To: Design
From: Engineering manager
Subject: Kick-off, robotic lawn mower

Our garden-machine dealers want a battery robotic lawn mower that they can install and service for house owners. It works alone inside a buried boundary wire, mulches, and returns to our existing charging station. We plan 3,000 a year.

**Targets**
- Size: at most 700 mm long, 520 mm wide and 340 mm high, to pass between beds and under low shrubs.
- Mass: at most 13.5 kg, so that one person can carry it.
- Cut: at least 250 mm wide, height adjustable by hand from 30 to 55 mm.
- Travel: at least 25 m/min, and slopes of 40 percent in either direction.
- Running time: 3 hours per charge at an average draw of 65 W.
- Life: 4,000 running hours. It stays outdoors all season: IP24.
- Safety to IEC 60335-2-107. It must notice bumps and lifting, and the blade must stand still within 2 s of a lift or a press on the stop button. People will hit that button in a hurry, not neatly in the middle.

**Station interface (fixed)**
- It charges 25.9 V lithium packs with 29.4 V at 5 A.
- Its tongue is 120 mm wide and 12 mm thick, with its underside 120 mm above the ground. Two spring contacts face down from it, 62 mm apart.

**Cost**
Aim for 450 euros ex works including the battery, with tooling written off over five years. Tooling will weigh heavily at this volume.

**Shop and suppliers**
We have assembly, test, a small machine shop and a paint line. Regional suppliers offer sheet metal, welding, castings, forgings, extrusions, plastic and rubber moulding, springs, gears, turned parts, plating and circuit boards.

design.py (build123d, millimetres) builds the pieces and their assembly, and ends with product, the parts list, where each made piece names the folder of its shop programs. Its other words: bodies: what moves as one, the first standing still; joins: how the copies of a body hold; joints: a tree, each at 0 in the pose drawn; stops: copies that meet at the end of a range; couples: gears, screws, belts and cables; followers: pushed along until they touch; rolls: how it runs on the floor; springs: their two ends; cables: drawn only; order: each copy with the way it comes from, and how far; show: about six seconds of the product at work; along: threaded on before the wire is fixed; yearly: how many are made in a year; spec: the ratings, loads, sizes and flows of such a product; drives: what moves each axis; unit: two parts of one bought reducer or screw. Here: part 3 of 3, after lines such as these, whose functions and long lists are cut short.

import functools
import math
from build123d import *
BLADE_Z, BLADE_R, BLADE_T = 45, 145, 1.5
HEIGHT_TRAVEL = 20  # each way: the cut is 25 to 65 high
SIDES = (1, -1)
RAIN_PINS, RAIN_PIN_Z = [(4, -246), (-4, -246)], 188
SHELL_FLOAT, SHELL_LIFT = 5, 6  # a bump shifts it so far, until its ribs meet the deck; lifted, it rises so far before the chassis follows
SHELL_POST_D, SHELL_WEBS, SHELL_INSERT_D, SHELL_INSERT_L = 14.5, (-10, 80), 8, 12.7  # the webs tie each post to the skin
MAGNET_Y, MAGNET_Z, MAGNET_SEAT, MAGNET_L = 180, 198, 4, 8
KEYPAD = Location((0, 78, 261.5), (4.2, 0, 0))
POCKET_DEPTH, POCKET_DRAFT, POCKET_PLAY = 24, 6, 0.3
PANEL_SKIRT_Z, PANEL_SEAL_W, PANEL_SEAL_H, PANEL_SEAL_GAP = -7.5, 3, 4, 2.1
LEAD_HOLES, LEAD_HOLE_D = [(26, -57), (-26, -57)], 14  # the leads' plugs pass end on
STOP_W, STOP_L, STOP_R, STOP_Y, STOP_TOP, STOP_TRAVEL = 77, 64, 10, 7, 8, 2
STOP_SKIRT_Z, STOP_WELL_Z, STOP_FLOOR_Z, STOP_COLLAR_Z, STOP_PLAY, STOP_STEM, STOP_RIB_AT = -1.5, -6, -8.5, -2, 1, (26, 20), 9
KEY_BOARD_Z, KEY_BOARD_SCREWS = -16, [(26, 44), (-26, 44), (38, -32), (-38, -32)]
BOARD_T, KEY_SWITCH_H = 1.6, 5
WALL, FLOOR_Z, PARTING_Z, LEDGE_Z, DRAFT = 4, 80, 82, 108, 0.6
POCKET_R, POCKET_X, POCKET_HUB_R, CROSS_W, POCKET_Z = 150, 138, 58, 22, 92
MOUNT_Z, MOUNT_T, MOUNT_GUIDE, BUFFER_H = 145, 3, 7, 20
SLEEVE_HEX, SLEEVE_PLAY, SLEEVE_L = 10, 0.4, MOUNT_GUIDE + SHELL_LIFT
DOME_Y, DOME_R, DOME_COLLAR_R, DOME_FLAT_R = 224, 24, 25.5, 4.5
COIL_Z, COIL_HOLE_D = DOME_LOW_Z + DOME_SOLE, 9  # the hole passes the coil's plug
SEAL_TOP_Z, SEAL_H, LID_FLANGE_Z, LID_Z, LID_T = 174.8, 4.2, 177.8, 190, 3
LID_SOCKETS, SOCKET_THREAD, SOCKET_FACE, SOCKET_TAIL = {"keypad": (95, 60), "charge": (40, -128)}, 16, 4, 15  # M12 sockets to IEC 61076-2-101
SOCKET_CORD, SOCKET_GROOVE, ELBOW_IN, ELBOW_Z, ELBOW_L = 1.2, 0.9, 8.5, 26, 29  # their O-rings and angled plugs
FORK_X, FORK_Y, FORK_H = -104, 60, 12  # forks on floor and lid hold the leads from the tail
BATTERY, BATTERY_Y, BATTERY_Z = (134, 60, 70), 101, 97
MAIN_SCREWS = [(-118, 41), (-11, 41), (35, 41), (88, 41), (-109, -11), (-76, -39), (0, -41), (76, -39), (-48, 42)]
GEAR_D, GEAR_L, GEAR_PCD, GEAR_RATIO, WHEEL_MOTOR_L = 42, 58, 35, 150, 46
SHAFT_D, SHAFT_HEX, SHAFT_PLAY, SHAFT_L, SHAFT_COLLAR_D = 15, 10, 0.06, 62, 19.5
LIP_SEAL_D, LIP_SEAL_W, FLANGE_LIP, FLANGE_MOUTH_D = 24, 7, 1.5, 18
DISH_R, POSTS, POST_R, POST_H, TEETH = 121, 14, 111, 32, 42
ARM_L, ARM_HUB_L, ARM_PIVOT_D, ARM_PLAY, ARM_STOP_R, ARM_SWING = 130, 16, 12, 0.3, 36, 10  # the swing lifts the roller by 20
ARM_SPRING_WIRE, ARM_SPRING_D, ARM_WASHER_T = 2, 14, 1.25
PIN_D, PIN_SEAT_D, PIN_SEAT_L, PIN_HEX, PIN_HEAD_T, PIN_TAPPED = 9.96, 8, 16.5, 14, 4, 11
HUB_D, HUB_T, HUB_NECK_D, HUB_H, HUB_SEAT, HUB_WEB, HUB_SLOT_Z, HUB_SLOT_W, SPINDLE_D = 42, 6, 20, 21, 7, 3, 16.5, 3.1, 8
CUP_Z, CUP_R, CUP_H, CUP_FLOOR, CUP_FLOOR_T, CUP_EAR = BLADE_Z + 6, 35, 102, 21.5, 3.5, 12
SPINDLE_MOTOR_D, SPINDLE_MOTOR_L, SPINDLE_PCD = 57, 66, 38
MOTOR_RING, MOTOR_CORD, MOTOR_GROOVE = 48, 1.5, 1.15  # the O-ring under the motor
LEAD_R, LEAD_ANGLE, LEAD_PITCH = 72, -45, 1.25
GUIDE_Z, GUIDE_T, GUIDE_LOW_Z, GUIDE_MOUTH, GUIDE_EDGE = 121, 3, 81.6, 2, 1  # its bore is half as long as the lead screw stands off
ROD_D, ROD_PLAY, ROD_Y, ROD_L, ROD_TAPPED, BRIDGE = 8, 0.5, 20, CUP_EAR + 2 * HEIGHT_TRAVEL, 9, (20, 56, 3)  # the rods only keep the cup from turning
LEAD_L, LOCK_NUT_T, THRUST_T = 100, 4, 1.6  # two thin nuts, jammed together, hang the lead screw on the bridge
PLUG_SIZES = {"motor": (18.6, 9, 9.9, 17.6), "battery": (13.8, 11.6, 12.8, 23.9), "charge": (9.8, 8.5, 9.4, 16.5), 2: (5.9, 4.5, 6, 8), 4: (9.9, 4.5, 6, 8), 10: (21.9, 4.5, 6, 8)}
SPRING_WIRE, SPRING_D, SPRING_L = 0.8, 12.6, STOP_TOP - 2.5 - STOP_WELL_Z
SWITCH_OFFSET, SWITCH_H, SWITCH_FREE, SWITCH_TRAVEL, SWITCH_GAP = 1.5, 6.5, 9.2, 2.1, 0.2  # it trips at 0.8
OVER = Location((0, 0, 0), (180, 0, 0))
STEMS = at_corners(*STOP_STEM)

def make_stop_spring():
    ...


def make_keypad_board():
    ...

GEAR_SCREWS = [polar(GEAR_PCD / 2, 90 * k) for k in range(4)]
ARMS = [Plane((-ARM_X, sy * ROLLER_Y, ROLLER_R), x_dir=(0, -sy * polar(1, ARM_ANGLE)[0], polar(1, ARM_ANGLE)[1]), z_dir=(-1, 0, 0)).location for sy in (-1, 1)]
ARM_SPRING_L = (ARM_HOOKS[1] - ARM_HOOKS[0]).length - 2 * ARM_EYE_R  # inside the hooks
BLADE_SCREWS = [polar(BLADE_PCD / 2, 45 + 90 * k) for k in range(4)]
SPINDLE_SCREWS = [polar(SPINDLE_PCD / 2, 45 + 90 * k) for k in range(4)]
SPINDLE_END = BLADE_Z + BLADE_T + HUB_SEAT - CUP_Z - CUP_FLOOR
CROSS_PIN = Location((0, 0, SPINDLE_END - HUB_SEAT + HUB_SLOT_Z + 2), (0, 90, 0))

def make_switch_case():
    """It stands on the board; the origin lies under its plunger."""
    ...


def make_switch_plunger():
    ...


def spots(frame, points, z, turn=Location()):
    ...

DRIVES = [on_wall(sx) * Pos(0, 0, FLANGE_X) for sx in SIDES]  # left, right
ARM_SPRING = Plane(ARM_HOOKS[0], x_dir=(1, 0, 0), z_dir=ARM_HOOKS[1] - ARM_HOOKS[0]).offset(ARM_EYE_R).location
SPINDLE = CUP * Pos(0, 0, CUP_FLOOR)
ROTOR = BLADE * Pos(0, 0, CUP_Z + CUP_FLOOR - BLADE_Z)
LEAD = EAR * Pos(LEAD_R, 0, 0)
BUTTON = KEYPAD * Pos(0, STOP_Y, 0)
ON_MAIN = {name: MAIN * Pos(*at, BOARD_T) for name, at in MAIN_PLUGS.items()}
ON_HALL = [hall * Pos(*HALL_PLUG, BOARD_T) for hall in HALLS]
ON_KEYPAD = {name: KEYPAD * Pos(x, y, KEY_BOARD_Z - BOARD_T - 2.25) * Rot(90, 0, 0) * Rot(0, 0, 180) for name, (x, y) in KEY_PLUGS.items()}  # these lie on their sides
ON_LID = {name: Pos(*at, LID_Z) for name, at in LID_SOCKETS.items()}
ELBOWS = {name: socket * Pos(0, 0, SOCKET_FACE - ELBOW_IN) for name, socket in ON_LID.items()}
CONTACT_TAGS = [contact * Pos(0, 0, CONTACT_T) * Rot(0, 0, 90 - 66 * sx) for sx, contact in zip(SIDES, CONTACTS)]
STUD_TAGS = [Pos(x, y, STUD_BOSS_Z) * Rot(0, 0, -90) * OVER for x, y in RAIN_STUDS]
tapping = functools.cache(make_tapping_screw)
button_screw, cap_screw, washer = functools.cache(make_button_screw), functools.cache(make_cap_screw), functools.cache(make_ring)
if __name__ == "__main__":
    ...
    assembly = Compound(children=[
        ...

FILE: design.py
        *[place * make_stop_spring() for place in spots(BUTTON, STEMS, STOP_WELL_Z)],  # Stop spring
        *[place * washer(3, 9, 0.8) for place in spots(BUTTON, STEMS, STOP_FLOOR_Z, OVER)],  # Button washer
        *[place * tapping(2.9, 9.5) for place in spots(BUTTON, STEMS, STOP_FLOOR_Z - 0.8, OVER)],  # Button screw
        KEYPAD * Pos(0, 0, KEY_BOARD_Z - BOARD_T) * make_keypad_board(),  # Keypad board-1
        *[place * tapping(2.9, 9.5) for place in spots(KEYPAD, KEY_BOARD_SCREWS, KEY_BOARD_Z - BOARD_T, OVER)],  # Keypad board screw
        BUTTON * Pos(0, 0, KEY_BOARD_Z) * make_switch_case(),  # Stop switch-1
        BUTTON * Pos(0, 0, KEY_BOARD_Z) * make_switch_plunger(),  # Stop switch plunger-1
    ])


# ---------------------------------------------------------------- the product
def copies(name, first, last=None):
    return [f"{name}-{k}" for k in range(first, (last or first) + 1)]


def point(frame, x=0, y=0, z=0):
    return [round(v, 2) for v in (frame * Pos(x, y, z)).position]


def way(frame, x=0, y=0, z=1):
    return [round(v, 4) for v in (frame * Pos(x, y, z)).position - frame.position]


def made(folder, material, finish):
    return {"folder": folder, "material": material, "finish": finish}


def bought(name, material, finish, grams, **more):
    return {"bought": name, "material": material, "finish": finish, "grams": grams, **more}


def standard(name, *pieces):
    return {piece: {"bought": name, "finish": "stainless steel"} for piece in pieces}


def tapped(d, pitch, points, mouth, end, male=False):
    return [{"male": male, "d": d, "pitch": pitch, "from": [x, y, mouth], "to": [x, y, end]} for x, y in points]


def put(names, come_from=None, travel=30):
    return {"put": names, **({"from": list(come_from), "travel": travel} if come_from else {})}


UP, DOWN, BLACK = (0, 0, 1), (0, 0, -1), "black plastic"
GEARMOTOR = f"brushless motor 24 V 40 W with Hall sensors and planetary gearbox 42 mm, {GEAR_RATIO}:1, 15 N m"
BLADE_MOTOR = "brushless motor 57 mm, 24 V 65 W, 3000 rpm, sealed, with Hall sensors and thermistor"
BUFFER = "rubber buffer mount 20 x 20 M6, stud 18 mm and tapped hole"
STOP_SWITCH = "sealed long-stroke switch 13.3 x 5.3 x 6.5, pin plunger with 2.1 mm of travel, normally closed, 1 A 30 V, for boards"
M12_PINS = {"Keypad": "12 pins, 30 V, 1.5 A", "Charge": "4 pins, 250 V, 4 A"}
WHEEL_NAMES, ROLLER_NAMES = ("left wheel", "right wheel"), ("front roller", "rear roller")
ROTOR_NAMES, ARM_NAMES = ("left rotor", "right rotor"), ("front arm", "rear arm")
ADJUSTER_TURN = 360 * HEIGHT_TRAVEL / LEAD_PITCH

pieces = {
    "Chassis": made("chassis", "PP-GF30", BLACK),
    "Lid": made("lid", "PP-GF30", BLACK),
    "Shell": made("shell", "ABS", "#0b8f9c paint"),
    "Bumper": made("bumper", "PP", BLACK),
    "Keypad panel": made("keypad_panel", "ASA", "dark grey plastic"),
    "Stop button": made("stop_button", "ASA", "#c0281e plastic"),
    "Stop spring": made("stop_spring", "stainless steel 304", "stainless steel"),
    "Key mat": made("key_mat", "silicone", "light grey plastic"),
    "Support dome": made("support_dome", "PA6-GF30", BLACK),
    "Axle flange": made("axle_flange", "aluminium 6061-T6", "aluminium"),
    "Wheel dish": made("wheel_dish", "PA6-GF30", BLACK),
    "Tooth ring": made("tooth_ring", "TPU", "black rubber"),
    "Hub insert": made("hub_insert", "stainless steel 303", "stainless steel"),
    "Roller arm": made("roller_arm", "PA6-GF30", BLACK),
    "Arm spring": made("arm_spring", "stainless steel 304", "stainless steel"),
    "Roller": made("roller", "PA6-GF30", BLACK),
    "Roller pin": made("roller_pin", "stainless steel 303", "stainless steel"),
    "Cup guide": made("cup_guide", "PA6-GF30", BLACK),
    "Motor cup": made("motor_cup", "aluminium A380", "aluminium"),
    "Guide rod": made("guide_rod", "stainless steel 303", "stainless steel"),
    "Bridge": made("bridge", "stainless steel 304", "stainless steel"),
    "Blade hub": made("blade_hub", "aluminium 6061-T6", "aluminium"),
    "Blade": made("blade", "stainless steel 420", "stainless steel"),
    "Battery strap": made("battery_strap", "aluminium 5052-H32", "aluminium"),
    "Charging contact": made("charging_contact", "stainless steel 304", "stainless steel"),
    "Main board": made("main_board", "FR4", "green plastic"),
    "Keypad board": made("keypad_board", "FR4", "green plastic"),
    "Hall board": made("hall_board", "FR4", "green plastic"),
    "Gearmotor case": bought(GEARMOTOR, "steel", "zinc steel", 560, threads=tapped(4, 0.7, GEAR_SCREWS, 0, -10)),
    "Gearmotor rotor": bought(GEARMOTOR, "steel", "steel", 80),
    "Gearmotor output": bought(GEARMOTOR, "steel", "steel", 240, threads=tapped(6, 1, [(0, 0)], SHAFT_L, SHAFT_L - 16)),
    "Blade motor stator": bought(BLADE_MOTOR, "steel", "black paint", 560, threads=tapped(4, 0.7, SPINDLE_SCREWS, 0, 7)),
    "Blade motor rotor": bought(BLADE_MOTOR, "steel", "steel", 190, threads=tapped(4, 0.7, [(0, 0)], SPINDLE_END, SPINDLE_END + 9)),
    "Battery": bought("lithium-ion battery pack 7S3P 25.9 V 10 Ah, with protection board, thermistor and fuse", "PVC", "blue plastic", 1380),
    "Battery pad": bought("self-adhesive EPDM foam pad 110 x 24 x 3", "foam", "black rubber", 1.2),

    "Lid seal": bought(f"EPDM closed-cell foam sealing cord 3.6 x {SEAL_H}, endless", "foam", "black rubber", 6),
    "Panel seal": bought(f"EPDM closed-cell foam sealing cord {PANEL_SEAL_W} x {PANEL_SEAL_H}, endless", "foam", "black rubber", 1.5),
    "Coil grommet": bought(f"slit EPDM grommet for a {COIL_HOLE_D} mm hole and a 2.5 mm lead", "rubber EPDM", "black rubber", 0.6),
    "Height seal": bought("EPDM closed-cell foam washer 8 x 22 x 3", "foam", "black rubber", 0.2),
    "Screw seal": bought("flat sealing ring 4 x 7 x 1, aluminium, captive on its M4 screw", "aluminium", "aluminium", 0.1),
    "Gland seal": bought("EPDM sealing washer for M12 glands, 12 x 15 x 1.3", "rubber EPDM", "black rubber", 0.1),
    "Vent": bought("screw-in membrane vent M12 x 1.5, nylon, IP68", "pa6", BLACK, 2.4, threads=tapped(12, 1.5, [(0, 0)], 0, -10, male=True)),
    **{f"{name} socket": bought(f"circular connector M12 A, {pins}, panel, front mount, IP67, with lead", "brass, nickel plated", "nickel", 21.6,
                                threads=tapped(SOCKET_THREAD, 1.5, [(0, 0)], 0, -SOCKET_TAIL, male=True) + tapped(12, 1, [(0, 0)], SOCKET_FACE, SOCKET_FACE - 9)) for name, pins in M12_PINS.items()},
    **{f"{name} cable plug": bought(f"circular cable plug M12 A, {pins}, angled, IP67, moulded on its lead", "pa66", BLACK, 23, threads=tapped(12, 1, [(0, 0)], 0, ELBOW_IN, male=True)) for name, pins in M12_PINS.items()},
    "Socket nut": bought(f"panel nut M{SOCKET_THREAD} x 1.5, 19 x 3", "brass, nickel plated", "nickel", 2.8, threads=tapped(SOCKET_THREAD, 1.5, [(0, 0)], 0, 3)),
    "Pin screw": bought("carriage bolt M5 x 16, DIN 603, stainless steel, with locking patch", "stainless steel 304", "stainless steel", 3.9, threads=tapped(5, 0.8, [(0, 0)], -4.3, -16, male=True)),
    "Buffer sleeve": bought(f"hexagon spacer M6 x {SLEEVE_L}, plain, {SLEEVE_HEX} across flats, stainless steel", "stainless steel 303", "stainless steel", 5.8),
    # Drawn at the size of its hole; its knurl melts in
    "Shell insert": bought(f"heat-set insert M6 x {SHELL_INSERT_L}, brass, knurl 8.7, for a hole of {SHELL_INSERT_D}", "brass", "brass", 3, threads=tapped(6, 1, [(0, 0)], 0, SHELL_INSERT_L)),
    "Rain pin": bought("grooved pin ISO 8740 3 x 16, stainless steel", "stainless steel 303", "stainless steel", 0.9),  # its ridges, 3.25 across, aren't drawn
    "Shaft seal": bought(f"rotary shaft seal {SHAFT_D} x {LIP_SEAL_D} x {LIP_SEAL_W}, type AS, nbr", "rubber", "black rubber", 4.1),
    "Roller bush": bought("flanged plain bush 10 x 12 x 10, flange 18, plastic", "filled pa6 with solid lubricant", "dark grey plastic", 0.7),
    "Buffer stud": bought(BUFFER, "zinc steel", "zinc steel", 8.6, threads=tapped(6, 1, [(0, 0)], 0, -18, male=True)),
    "Buffer rubber": bought(BUFFER, "rubber, 40 shore a", "black rubber", 5.6, flexible=True),
    "Buffer plate": bought(BUFFER, "zinc steel", "zinc steel", 5.8, threads=tapped(6, 1, [(0, 0)], BUFFER_H, BUFFER_H - 6)),
    "Cross pin": bought("slotted spring pin ISO 8752 3 x 20, heavy duty, 6.32 kN", "spring steel", "oiled spring steel", 0.7, flexible=True),
    "Wire coil": bought("pickup coil 150 mH on a ferrite rod, 12 x 28, with lead", "ferrite", BLACK, 14),
    "Light pipe": bought("light pipe 6 x 12, clear", "PC", "clear", 0.4),
    "Stop switch": bought(STOP_SWITCH, "pbt", BLACK, 0.5),
    "Stop switch plunger": bought(STOP_SWITCH, "pbt", "red plastic", 0.01),
    "Ring terminal": bought("insulated ring tongue 4.3 for wire to 1.5 mm2", "copper, tinned", "tin", 0.6),
    "Motor header": bought("Micro-Fit connector, header 10-way, 5 A, with tinned brass contacts", "PA6", BLACK, 1.4),
    "Motor plug": bought("Micro-Fit connector, plug 10-way, 5 A, with tinned brass contacts", "PA6", BLACK, 1.6),
    "Battery header": bought("Mini-Fit connector, header 6-way, 9 A, with tinned brass contacts", "PA6", "white plastic", 1.8),
    "Battery plug": bought("Mini-Fit connector, plug 6-way, 9 A, with tinned brass contacts", "PA6", "white plastic", 2.2),
    "Charge header": bought("VH connector, header 2-way, 10 A, with tinned brass contacts", "PA6", "white plastic", 0.8),
    "Charge plug": bought("VH connector, plug 2-way, 10 A, with tinned brass contacts", "PA6", "white plastic", 0.9),
    "Coil header": bought("PH connector, header 2-way, with tinned brass contacts", "PA6", "white plastic", 0.1),
    "Rain header": bought("PH connector, header 2-way, side entry, with tinned brass contacts", "PA6", "white plastic", 0.1),
    "Sensor plug": bought("PH connector, plug 2-way, with tinned brass contacts", "PA6", "white plastic", 0.1),
    "Hall header": bought("PH connector, header 4-way, with tinned brass contacts", "PA6", "white plastic", 0.2),
    "Hall plug": bought("PH connector, plug 4-way, with tinned brass contacts", "PA6", "white plastic", 0.2),
    "Keypad header": bought("PH connector, header 10-way, with tinned brass contacts", "PA6", "white plastic", 0.5),
    "Keypad side header": bought("PH connector, header 10-way, side entry, with tinned brass contacts", "PA6", "white plastic", 0.5),
    "Keypad plug": bought("PH connector, plug 10-way, with tinned brass contacts", "PA6", "white plastic", 0.5),
    # A captive washer is on its screw before the thread is rolled; its bore is drawn over the thread
    "Wheel washer": bought("captive thick washer M6, 17 x 3, stainless steel", "stainless steel 304", "stainless steel", 4.6),
    "Buffer washer": bought("captive large washer M6, 18 x 1.6, stainless steel", "stainless steel 304", "stainless steel", 2.8),
    "Arm washer": bought(f"captive mudguard washer M4, 20 x {ARM_WASHER_T}, stainless steel", "stainless steel 304", "stainless steel", 3),
    "Button washer": bought("captive large washer M3, 9 x 0.8, stainless steel", "stainless steel 304", "stainless steel", 0.4),
    **{piece: bought("large or penny washer ISO7093 M8, 24 x 2, stainless steel", "stainless steel 304", "stainless steel", 6.2) for piece in ("Height washer", "Pin washer")},
    "Bearing outer ring": {"bought": "BEARING 6803"},
    "Bearing inner ring": {"bought": "BEARING 6803"},
    "Dome O-ring": {"bought": "ORING 38x2"},
    "Flange O-ring": {"bought": "ORING 41.5x2"},
    "Cup O-ring": {"bought": "ORING 70x3.5"},
    "Motor O-ring": {"bought": f"ORING {MOTOR_RING}x{MOTOR_CORD}"},
    "Socket O-ring": {"bought": f"ORING {SOCKET_THREAD}x{SOCKET_CORD}"},
    "Thrust washer": {"bought": "NYLON M8"},
    "Magnet": {"bought": f"MAGNET 10x{MAGNET_L}"},
    "Gland nut": {"bought": "ISO4035 M12x1.5"},
    **standard("TAPPING 2.9x9.5", "Main board screw", "Hall screw", "Button screw", "Keypad board screw"),
    **standard("TAPPING 2.9x13", "Dome screw", "Bumper screw"),
    **standard("TAPPING 3.5x13", "Ring screw", "Contact screw", "Panel screw"),
    **standard("TAPPING 4.2x13", "Guide screw", "Strap screw"),
    **standard("TAPPING 4.2x16", "Arm screw", "Flange screw", "Lid screw"),
    **standard("TAPPING 4.2x22", "Ear screw"),
    **standard("TAPPING 4.2x70", "Leg screw"),
    **standard("ISO7380 M4x8", "Contact stud"),
    **standard("ISO7380 M4x8 with locking patch", "Motor screw", "Blade screw"),
    **standard("ISO7380 M4x10 with locking patch", "Rod screw"),
    **standard("ISO7380 M4x25", "Rain stud"),
    **standard("ISO7380 M6x16 with locking patch", "Wheel bolt"),
    **standard("ISO4762 M4x10 with locking patch", "Hub screw"),
    **standard("ISO4762 M4x20 with locking patch", "Gearbox screw"),
    **standard("ISO4762 M6x20", "Buffer screw"),
    **standard(f"ISO4017 M8x{LEAD_L}", "Height screw"),
    **standard("ISO4035 M8", "Lock nut"),
    **standard("ISO10511 M4", "Stud nut"),
}
pieces["Roller pin"]["threads"] = tapped(5, 0.8, [(0, 0)], -PIN_SEAT_L, PIN_TAPPED - PIN_SEAT_L)
pieces["Guide rod"]["threads"] = tapped(4, 0.7, [(0, 0)], 0, ROD_TAPPED) + tapped(4, 0.7, [(0, 0)], ROD_L, ROD_L - ROD_TAPPED)
pieces["Motor cup"]["threads"] = tapped(8, LEAD_PITCH, [(LEAD_R, 0)], CUP_H - CUP_EAR, CUP_H)
pieces["Blade hub"]["threads"] = tapped(4, 0.7, BLADE_SCREWS, 0, HUB_T)

bodies = {
    "chassis": ["Chassis-1"],
    # The shell's joint is its lift. The rubber's shear in a bump, which the ribs end, and the keys' 0.75 have none
    "shell": ["Shell-1", "Keypad panel-1", "Panel seal-1", "Light pipe-1", "Key mat-1", "Keypad board-1", "Stop switch-1", "Keypad side header-1", "Keypad plug-2", *copies("Bumper screw", 1, 12),
              *[copy for piece in ("Bumper", "Magnet", "Rain pin", "Rain stud", "Rain header") for copy in copies(piece, 1, 2)],
              *[copy for piece in ("Sensor plug", "Ring terminal", "Stud nut") for copy in copies(piece, 3, 4)],
              *[copy for piece in ("Shell insert", "Panel screw", "Keypad board screw", "Stop spring") for copy in copies(piece, 1, 4)],
              *[copy for part in ("stud", "rubber", "plate", "sleeve", "washer", "screw") for copy in copies(f"Buffer {part}", 1, 4)]],
    **{name: [f"{piece}-{k}" for piece in ("Wheel dish", "Hub insert", "Wheel washer", "Wheel bolt", "Gearmotor output", "Bearing inner ring")] + copies("Tooth ring", 2 * k - 1, 2 * k)
       + copies("Ring screw", 2 * POSTS * (k - 1) + 1, 2 * POSTS * k) for k, name in enumerate(WHEEL_NAMES, 1)},
    **{name: copies("Gearmotor rotor", k) for k, name in enumerate(ROTOR_NAMES, 1)},
    **{name: [f"{piece}-{k}" for piece in ("Roller arm", "Roller pin", "Pin washer", "Pin screw")] for k, name in enumerate(ARM_NAMES, 1)},
    **{name: copies("Roller", k) + copies("Roller bush", 2 * k - 1, 2 * k) for k, name in enumerate(ROLLER_NAMES, 1)},
    "adjuster": ["Height screw-1", "Height washer-1", *copies("Lock nut", 1, 2)],
    "carrier": ["Motor cup-1", "Blade motor stator-1", "Motor O-ring-1", *copies("Motor screw", 1, 4)],
    "blade": ["Blade-1", "Blade hub-1", "Hub screw-1", "Cross pin-1", "Blade motor rotor-1", *copies("Blade screw", 1, 4)],
    "stop button": ["Stop button-1", *copies("Button washer", 1, 4), *copies("Button screw", 1, 4)],
    "plunger": ["Stop switch plunger-1"],
}

HEADERS = {"Main board-1": [*copies("Motor header", 1, 3), "Battery header-1", "Charge header-1", *copies("Coil header", 1, 2), *copies("Hall header", 1, 2), "Keypad header-1"],
           "Hall board-1": ["Hall header-3"], "Hall board-2": ["Hall header-4"], "Keypad board-1": [*copies("Rain header", 1, 2), "Keypad side header-1"]}
PLUGS = [*copies("Motor plug", 1, 3), "Battery plug-1", "Charge plug-1", *copies("Sensor plug", 1, 2), *copies("Hall plug", 1, 2), "Keypad plug-1", *copies("Hall plug", 3, 4), *copies("Sensor plug", 3, 4), "Keypad plug-2"]

joins = [
    *[[header, board, "solder"] for board, on_it in HEADERS.items() for header in on_it],
    *[[plug, header, "press"] for plug, header in zip(PLUGS, sum(HEADERS.values(), []))],  # the plugs latch or hold by their contacts, and pull out by hand
    ["Stop switch-1", "Keypad board-1", "solder"], ["Light pipe-1", "Keypad panel-1", "glue"],
    ["Cross pin-1", "Blade motor rotor-1", "press"], ["Battery pad-1", "Battery-1", "glue"],
    ["Height washer-1", "Height screw-1", "glue"],  # sealant, so that it turns with the head and no water passes under it
    *[[f"Shell insert-{k}", "Shell-1", "press"] for k in range(1, 5)],  # pressed in hot
    *[[f"Roller bush-{k}", f"Roller-{(k + 1) // 2}", "press"] for k in range(1, 5)],
    *[join for k in (1, 2) for join in ([f"Wire coil-{k}", f"Support dome-{k}", "glue"], [f"Magnet-{k}", "Shell-1", "glue"], [f"Rain pin-{k}", "Shell-1", "press"], [f"Shaft seal-{k}", f"Axle flange-{k}", "press"],
                                        [f"Bearing inner ring-{k}", f"Gearmotor output-{k}", "press"], [f"Hub insert-{k}", f"Wheel dish-{k}", "press"], [f"Pin screw-{k}", f"Roller arm-{k}", "press"],
                                        [f"Coil grommet-{k}", "Chassis-1", "press"])],
]

joints = [
    *[{"name": name, "type": "hinge", "on": "chassis", "moves": name, "at": point(drive), "axis": [1, 0, 0]} for names in (WHEEL_NAMES, ROTOR_NAMES) for name, drive in zip(names, DRIVES)],
    *[{"name": name, "type": "hinge", "on": "chassis", "moves": name, "at": point(place, ARM_L), "axis": [-sx, 0, 0], "range": [0, ARM_SWING]} for name, place, sx in zip(ARM_NAMES, ARMS, SIDES)],
    *[{"name": name, "type": "hinge", "on": arm_name, "moves": name, "at": point(place), "axis": [1, 0, 0]} for name, arm_name, place in zip(ROLLER_NAMES, ARM_NAMES, ARMS)],
    {"name": "adjuster", "type": "hinge", "on": "chassis", "moves": "adjuster", "at": point(LEAD, z=POCKET_Z), "axis": [0, 0, 1], "range": [-ADJUSTER_TURN, ADJUSTER_TURN], "holds_by": ["Height seal-1", "Height washer-1"]},
    {"name": "height", "type": "slide", "on": "chassis", "moves": "carrier", "at": [0, 0, GUIDE_Z], "axis": [0, 0, 1], "range": [-HEIGHT_TRAVEL, HEIGHT_TRAVEL]},
    {"name": "blade", "type": "hinge", "on": "carrier", "moves": "blade", "at": [0, 0, BLADE_Z], "axis": [0, 0, 1]},
    {"name": "lift", "type": "slide", "on": "chassis", "moves": "shell", "at": [0, 0, MOUNT_Z], "axis": [0, 0, 1], "range": [0, SHELL_LIFT], "holds_by": "hand"},
    {"name": "stop", "type": "slide", "on": "shell", "moves": "stop button", "at": point(BUTTON), "axis": way(KEYPAD, z=-1), "range": [0, STOP_TRAVEL]},
    {"name": "plunger", "type": "slide", "on": "shell", "moves": "plunger", "at": point(BUTTON, z=KEY_BOARD_Z + SWITCH_H), "axis": way(KEYPAD, z=-1), "range": [0, SWITCH_TRAVEL]},
]


def with_washers(screws, washer, come_from, travel, *more):
    """Each screw goes in as one with its captive washer."""
    on_it = lambda screw: [put([f"{piece}-{screw.split('-')[1]}"], [-v for v in come_from], 25) for piece in (washer, *more)]
    return [step for screw in screws for step in ({"group": screw.lower(), "steps": [put([screw]), *on_it(screw)]}, put([f"@{screw.lower()}"], come_from, travel))]


def drive_steps(k, out):
    """The bearing is pressed to the shaft's collar by its inner ring; the flange then slides over its outer ring and clamps it."""
    back = [-v for v in out]
    return [
        {"group": f"flange {k}", "steps": [put([f"Axle flange-{k}"]), put([f"Shaft seal-{k}"], back, 20)]},
        {"group": f"drive {k}", "steps": [put([f"Gearmotor {part}-{k}" for part in ("case", "rotor", "output")]), put([f"Bearing outer ring-{k}", f"Bearing inner ring-{k}"], out, 65), put([f"@flange {k}"], out, 70),
                                          *with_washers(copies("Gearbox screw", 4 * k - 3, 4 * k), "Screw seal", out, 30), put([f"Flange O-ring-{k}"], back, 110)]},
        put([f"@drive {k}"], out, 160), put(copies("Flange screw", 4 * k - 3, 4 * k), out),
    ]


def wheel_steps(k, out):
    back, first = [-v for v in out], 2 * POSTS * (k - 1)
    return [
        {"group": f"wheel {k}", "steps": [put([f"Wheel dish-{k}"]), put([f"Hub insert-{k}"], back, 55), put([f"Tooth ring-{2 * k - 1}"], out), put(copies("Ring screw", first + 1, first + POSTS), out),
                                          put([f"Tooth ring-{2 * k}"], back), put(copies("Ring screw", first + POSTS + 1, first + 2 * POSTS), back)]},
        put([f"@wheel {k}"], out, 70), *with_washers([f"Wheel bolt-{k}"], "Wheel washer", out, 30),
    ]


def roller_steps(k):
    out, back = (-1, 0, 0), (1, 0, 0)
    return [
        {"group": f"roller {k}", "steps": [put([f"Roller-{k}"]), put([f"Roller bush-{2 * k - 1}"], back), put([f"Roller bush-{2 * k}"], out)]},
        put([f"Pin washer-{k}"], out, 80), put([f"@roller {k}"], DOWN, 70), put([f"Roller pin-{k}"], out, 95),
    ]


def arm_steps(k):
    return [{"group": f"arm {k}", "steps": [put([f"Roller arm-{k}"]), put([f"Pin screw-{k}"], (1, 0, 0))]}, put([f"@arm {k}"], (-1, 0, 0), 100)]


def dome_steps(k):
    """The coil's plug goes up through the floor, and the grommet closes round its lead."""
    return [{"group": f"dome {k}", "steps": [put([f"Support dome-{k}"]), put([f"Wire coil-{k}"], UP, 60)]}, put([f"Dome O-ring-{k}"], DOWN, 55), put([f"@dome {k}"], DOWN, 60),
            put(copies("Dome screw", 2 * k - 1, 2 * k), UP, 110), put([f"Coil grommet-{k}"], UP, 110)]


def contact_steps(k):
    return [{"group": f"contact {k}", "steps": [put([f"Charging contact-{k}"]), put([f"Contact stud-{k}"], DOWN), put([f"Ring terminal-{k}"], UP), put([f"Stud nut-{k}"], UP)]},
            put([f"@contact {k}"], UP, 60), put(copies("Contact screw", 2 * k - 1, 2 * k), UP, 70)]


def hall_steps(k):
    return [{"group": f"hall {k}", "steps": [put([f"Hall board-{k}"]), put([f"Hall header-{k + 2}"], DOWN), put([f"Hall plug-{k + 2}"], DOWN)]}]


ABOVE_PANEL, UNDER_PANEL = way(KEYPAD), way(KEYPAD, z=-1)
order = [
    put(["Chassis-1"]), *dome_steps(1), *dome_steps(2),
    put(["Cup O-ring-1"], UP, 100),
    {"group": "guide", "steps": [put(["Cup guide-1"]), put(copies("Guide rod", 1, 2), UP), put(copies("Rod screw", 1, 2), DOWN, 40)]},
    put(["@guide"], UP, 100), put(copies("Guide screw", 1, 3), UP, 80),
    {"group": "blade motor", "steps": [put(["Blade motor stator-1", "Blade motor rotor-1"]), put(["Cross pin-1"], way(ROTOR * CROSS_PIN), 45)]},
    {"group": "carrier", "steps": [put(["Motor cup-1"]), put(["Motor O-ring-1"], UP, 90), put(["@blade motor"], UP, 110), put(copies("Motor screw", 1, 4), DOWN)]},
    put(["@carrier"], UP, 130), put(["Bridge-1"], UP), put(copies("Rod screw", 3, 4), UP),
    {"group": "height screw", "steps": [put(["Height screw-1"]), put(["Height washer-1"], UP, 110), put(["Height seal-1"], UP, 110)]},
    put(["@height screw"], DOWN, 170), put(["Thrust washer-1"], UP), put(["Lock nut-1"], UP), put(["Lock nut-2"], UP),
    *drive_steps(1, (1, 0, 0)), *drive_steps(2, (-1, 0, 0)),
    {"group": "main board", "steps": [put(["Main board-1"]), put(HEADERS["Main board-1"], UP)]},
    put(["@main board"], UP, 70), put(copies("Main board screw", 1, len(MAIN_SCREWS)), UP, 80),
    put(["Battery-1"], UP, 90), put(["Battery pad-1"], UP), put(["Battery strap-1"], UP, 80), put(copies("Strap screw", 1, 2), UP, 80), put(PLUGS[:10], UP, 70),
    *contact_steps(1), *contact_steps(2),
    *hall_steps(1), *hall_steps(2),
    {"group": "lid", "steps": [put(["Lid-1"]), put(["Lid seal-1"], DOWN), put(["Gland seal-1"], UP), put(["Vent-1"], UP), put(["Gland nut-1"], DOWN),
                               put(copies("Socket O-ring", 1, 2), UP), put(["Keypad socket-1", "Charge socket-1"], UP), put(copies("Socket nut", 1, 2), DOWN),
                               put(["@hall 1"], DOWN), put(["@hall 2"], DOWN), put(copies("Hall screw", 1, 4), DOWN, 40)]},
    put(["@lid"], UP, 70), put(copies("Lid screw", 1, 4), DOWN, 150), put(copies("Ear screw", 1, 4), UP, 60), put(copies("Leg screw", 1, 4), UP, 90), put(["Charge cable plug-1"], UP),
    *arm_steps(1), *arm_steps(2), *with_washers(copies("Arm screw", 1, 4), "Arm washer", (-1, 0, 0), 60), put(["Arm spring-1"], (-1, 0, 0), 70),
    *wheel_steps(1, (1, 0, 0)), *wheel_steps(2, (-1, 0, 0)),
    {"group": "keypad board", "steps": [put(["Keypad board-1"]), put(["Stop switch-1", "Stop switch plunger-1"], ABOVE_PANEL), put(HEADERS["Keypad board-1"], UNDER_PANEL), put(PLUGS[12:], way(KEYPAD, y=-1, z=0), 40)]},
    {"group": "keypad", "steps": [put(["Keypad panel-1"]), put(["Light pipe-1"], UNDER_PANEL), put(["Panel seal-1"], UNDER_PANEL), put(copies("Stop spring", 1, 4), ABOVE_PANEL), put(["Stop button-1"], ABOVE_PANEL),
                                  *with_washers(copies("Button screw", 1, 4), "Button washer", UNDER_PANEL, 30), put(["Key mat-1"], UNDER_PANEL), put(["@keypad board"], UNDER_PANEL), put(copies("Keypad board screw", 1, 4), UNDER_PANEL)]},
    {"group": "shell", "steps": [
        put(["Shell-1"]), put(copies("Shell insert", 1, 4), DOWN, 90), *[put([f"Buffer {part}-{k}" for part in ("stud", "rubber", "plate")], DOWN, 100) for k in range(1, 5)],
        put(copies("Magnet", 1, 2), DOWN, 110), put(copies("Rain pin", 1, 2), UP), put(copies("Rain stud", 1, 2), UP), put(copies("Ring terminal", 3, 4), DOWN, 140), put(copies("Stud nut", 3, 4), DOWN, 140),
        put(["@keypad"], ABOVE_PANEL, 70), put(copies("Panel screw", 1, 4), UNDER_PANEL, 170), put(copies("Bumper", 1, 2), DOWN), put(copies("Bumper screw", 1, 12), DOWN, 70)]},
    put(["Keypad cable plug-1"], UP), put(["@shell"], UP, 250), *with_washers(copies("Buffer screw", 1, 4), "Buffer washer", DOWN, 160, "Buffer sleeve"), *roller_steps(1), *roller_steps(2),
    put(["Blade hub-1"], DOWN, 80), put(["Hub screw-1"], DOWN, 70), put(["Blade-1"], DOWN, 60), put(copies("Blade screw", 1, 4), DOWN, 60),
]


def lead(d, finish, start, *points, end=None, body="chassis", rest="chassis"):
    """A cable from the +z side of one frame, on one body, through points into another."""
    through = [[body, point(start), way(start)], *[p if isinstance(p[0], str) else [rest, list(p)] for p in points], [rest, point(end), way(end, z=-1)]]
    for before, here, after in zip(through, through[1:], through[2:]):
        if len(here) == 2:
            here.append([round(v, 3) for v in (Vector(after[1]) - Vector(before[1])).normalized()])
    return {"d": d, "finish": finish, "through": through}


def back_of(frame, kind):
    return frame * Pos(0, 0, PLUG_SIZES[kind][3])


def tag_end(frame):
    return frame * Pos(17, 0, 2.2) * Rot(0, 90, 0)


def elbow_end(name, aside=0):
    return ELBOWS[name] * Pos(aside, -ELBOW_L, ELBOW_Z) * Rot(90, 0, 0)


def socket_tail(name):
    return ON_LID[name] * Pos(0, 0, -SOCKET_TAIL) * OVER


def through_forks(z):
    return [["chassis", [FORK_X, sy * (FORK_Y + 5), z], [0, -1, 0]] for sy in SIDES]


def through_pocket(k, dx, dy=0):
    return ["shell", point(KEYPAD, LEAD_HOLES[k][0] + dx, LEAD_HOLES[k][1] + dy, -POCKET_DEPTH - 1.5), way(KEYPAD, y=-0.7, z=-0.71)]


# Rails: VBAT, 25.9 V and 10 A at peak from the pack, through a 15 A fuse. VSW, 1 A, from VBAT or the station through the power latch, which the ON key sets and the OFF key clears without the processor;
#   switched off, nothing is fed and no motor can start. VSW feeds the motor controllers and +5V, 1 A from a step-down converter, for relay coil, buzzer and Hall sensors;
#   +3V3, 0.3 A from +5V, for processor, stop latch, radio, tilt sensor and amplifiers. A coin cell and a 32 kHz crystal keep the timetable's clock.
#   VMOT, for the three MOSFET bridges (60 V, 10 A each), from VBAT through two switches in series: a 16 A relay closes first, then a MOSFET ramps the capacitors up with about 6 A.
#   VCHG, 29.4 V and 5 A from the station, through the contacts, two pins a pole of the lid's socket, a fuse, diodes and two MOSFETs back to back to VBAT;
#   the processor closes these only while the pack's thermistor reads 0 to 45 C, and opens them when the pack is full.
# Wheel motors (4 A in the windings at peak torque, 2.2 A from the rail) and blade motor (5 A peak): one bridge and one AMT49413 controller each, by one lead of three phases and five Hall wires;
#   the blade motor's also carries its thermistor.
# Stop button: through the keypad lead its switch opens the relay coil's loop and clears a flip-flop, which only the START key sets again and which the processor reads.
#   Cleared, it holds relay and MOSFET off and pulls the brake input of both wheel controllers low, which shorts their windings.
# Brake: the dropped relay lays 3.9 ohms across VMOT, so the blade brakes with 4.5 A at most, also with the supply or the processor dead. The processor chops the bridge to keep 5 A
#   flowing as the speed falls, which stops the blade's 74 J in 1.35 s.
# Keys, lamp and rain electrodes: by the keypad lead. Wire coils: amplifiers, by a twisted pair each. Bump and lift sensors: two processor inputs and four wires each.
# Each lead is fitted with its plugs on. Those of shell and contacts part at the lid's sockets; the lid's own have slack to tilt it on its front edge until their plugs can be reached.
# Two of the four thinnest leads each end in a crimped socket on a rain pin, which isn't drawn
cables = [
    lead(5, "black rubber", DRIVES[0] * Pos(0, 8, -GEAR_L - WHEEL_MOTOR_L) * OVER, ["chassis", [46, 0, 163], [0, 0, 1]], ["chassis", [61, 0, 178], [1, 0, 0]], (94, -26, 175), (88, -72, 168), (66, -101, 156),
         end=back_of(ON_MAIN["left"], "motor")),
    lead(5, "black rubber", DRIVES[1] * Pos(0, 8, -GEAR_L - WHEEL_MOTOR_L) * OVER, (-44, -12, 149), (-39, -62, 152), (-36, -97, 153), end=back_of(ON_MAIN["right"], "motor")),
    lead(5, "black rubber", SPINDLE * Pos(-12, 12, SPINDLE_MOTOR_L), ["carrier", [2, 0, 159]], ["carrier", [4, -36, 160]], (9, -82, 164), (11, -103, 154), end=back_of(ON_MAIN["blade"], "motor"), body="carrier"),
    lead(6, "black rubber", Pos(-48, BATTERY_Y - BATTERY[1] / 2, 158) * Rot(90, 0, 0), (-62, 34, 166), (-85, -9, 170), (-88, -70, 170), (-104, -112, 165), end=back_of(ON_MAIN["battery"], "battery")),
    lead(2.6, "red plastic", tag_end(CONTACT_TAGS[0]), (68, -244, 138), (66, -245, 179), (58, -213, 205), end=elbow_end("charge", 1.5)),
    lead(2.6, "black rubber", tag_end(CONTACT_TAGS[1]), (-66, -242, 141), (-63, -246, 177), (-30, -218, 194), (24, -198, 204), end=elbow_end("charge", -1.5)),
    lead(5, "black rubber", socket_tail("charge"), (20, -134, 153), (-29, -146, 163), (-90, -148, 162), end=back_of(ON_MAIN["charge"], "charge")),
    lead(2.5, "grey plastic", Pos(0, -DOME_Y, COIL_Z + 28), ["chassis", [0, -DOME_Y, FLOOR_Z + 6], [0, 0, 1]], (-32, -218, 126), (-52, -204, 144), end=back_of(ON_MAIN["front coil"], 2)),
    lead(2.5, "grey plastic", Pos(0, DOME_Y, COIL_Z + 28), ["chassis", [0, DOME_Y, FLOOR_Z + 8], [0, 0, 1]], (-25, 210, 104), (-92, 140, 101), *through_forks(POCKET_Z + WALL + 4), (-100, -90, 122), (-94, -125, 140), (-80, -175, 142), (-58, -192, 145),
         end=back_of(ON_MAIN["rear coil"], 2)),
    lead(4, "grey plastic", back_of(ON_HALL[0], 4), (2, -158, 153), (1, -135, 145), (-17, -126, 143), (-38, -139, 143), (-36, -174, 146), end=back_of(ON_MAIN["front hall"], 4)),
    lead(4, "grey plastic", back_of(ON_HALL[1], 4), (-20, 171, 146), (-68, 162, 160), (-103, 112, 175), *through_forks(LID_Z - LID_T - FORK_H + 3), (-103, -123, 177), (-80, -185, 172), (-40, -200, 155), end=back_of(ON_MAIN["rear hall"], 4)),
    lead(4, "grey plastic", back_of(ON_KEYPAD["keypad"], 10), through_pocket(0, -4, -1), (45, -2, 204), (36, -74, 205), (67, -91, 196), (96, -60, 198), end=elbow_end("keypad"), body="shell"),
    lead(4, "grey plastic", socket_tail("keypad"), ["chassis", [95, 43, 158], [0, -1, 0]], (106, -2, 168), (106, -70, 166), (72, -135, 157), (58, -170, 150), end=back_of(ON_MAIN["keypad"], 10)),
    *[lead(1.2, "black rubber", back_of(ON_KEYPAD["rain pins"], 2) * Pos(-sx, 0, 0), through_pocket(1, 3.5 + sx), (-19 + 2 * sx, -20, 223), (-18 + 2 * sx, -150, 216), (x - 4, -225, 196), (x, -235, 180),
           end=Pos(x, y, RAIN_PIN_Z) * OVER, body="shell", rest="shell") for sx, (x, y) in zip(SIDES, RAIN_PINS)],
    *[lead(1.2, "black rubber", back_of(ON_KEYPAD["rain studs"], 2) * Pos(-sx, 0, 0), through_pocket(1, -2 + sx), (-31 + 2 * sx, 20, 215), (-34 + 4 * sx, 46, 217), (-10 + 35 * sx, 160, 227),
           end=tag_end(tag), body="shell", rest="shell") for sx, tag in zip(SIDES, STUD_TAGS)],
]

product = {
    "name": "Robotic lawn mower",
    "yearly": 3000,
    "pieces": pieces,
    "bodies": bodies,
    "joins": joins,
    "joints": joints,
    "stops": [{"joint": "height", "at": -HEIGHT_TRAVEL, "between": ["Motor cup-1", "Cup guide-1"]}, {"joint": "height", "at": HEIGHT_TRAVEL, "between": ["Motor cup-1", "Bridge-1"]},
              {"joint": "lift", "at": 0, "between": ["Buffer plate-1", "Chassis-1"]}, {"joint": "lift", "at": SHELL_LIFT, "between": ["Buffer washer-1", "Chassis-1"]},
              {"joint": "stop", "at": 0, "between": ["Button washer-1", "Keypad panel-1"]}, {"joint": "stop", "at": STOP_TRAVEL, "between": ["Stop button-1", "Keypad panel-1"]},
              *[{"joint": name, "at": end, "between": [f"Roller arm-{k}", "Chassis-1"]} for k, name in enumerate(ARM_NAMES, 1) for end in (0, ARM_SWING)]],
    "couples": [{"follows": "height", "drive": "adjuster", "ratio": -LEAD_PITCH / 360, "between": ["Motor cup-1", "Height screw-1"]},
                *[{"follows": rotor, "drive": wheel, "ratio": GEAR_RATIO, "between": [f"Gearmotor rotor-{k}", f"Gearmotor output-{k}"], "unit": True} for k, (rotor, wheel) in enumerate(zip(ROTOR_NAMES, WHEEL_NAMES), 1)]],
    "followers": [{"joint": "plunger", "between": ["Stop switch plunger-1", "Stop button-1"], "toward": -1}],
    "springs": [{"copy": "Arm spring-1", "from": ["front arm", point(ARM_SPRING)], "to": ["rear arm", point(ARM_SPRING, z=ARM_SPRING_L)]},
                *[{"copy": f"Stop spring-{k}", "from": ["shell", point(BUTTON, x, y, STOP_WELL_Z)], "to": ["stop button", point(BUTTON, x, y, STOP_WELL_Z + SPRING_L)]} for k, (x, y) in enumerate(STEMS, 1)]],
    "rolls": {"along": [0, -1, 0], "wheels": [["left wheel", "Tooth ring-1", "Tooth ring-2"], ["right wheel", "Tooth ring-3", "Tooth ring-4"], ["front roller", "Roller-1"], ["rear roller", "Roller-2"]]},
    "drives": [*[{"joint": name, "by": [f"Gearmotor case-{k}", f"Gearmotor rotor-{k}"], "rated": 6, "peak": 15, "speed": 205} for k, name in enumerate(WHEEL_NAMES, 1)],
               {"joint": "blade", "by": ["Blade motor stator-1", "Blade motor rotor-1"], "rated": 0.2, "peak": 0.35, "speed": 18000}],
    "cables": cables,
    "order": order,
    "show": [{"move": {"adjuster": ADJUSTER_TURN * 0.6}, "seconds": 1}, {"move": {"blade": -2160, "roll": 500}, "seconds": 2, "steady": True},
             {"move": {"blade": -4320, "roll": 0}, "seconds": 2, "steady": True}, {"move": {"stop": STOP_TRAVEL}, "seconds": 0.4}, {"move": {"stop": 0, "adjuster": 0}, "seconds": 0.8}],
    "spec": {"size": [None, 600, 310], "grams": 13500, "volts": 25.9, "watts": 65, "run_hours": 3, "ip": 24},
}
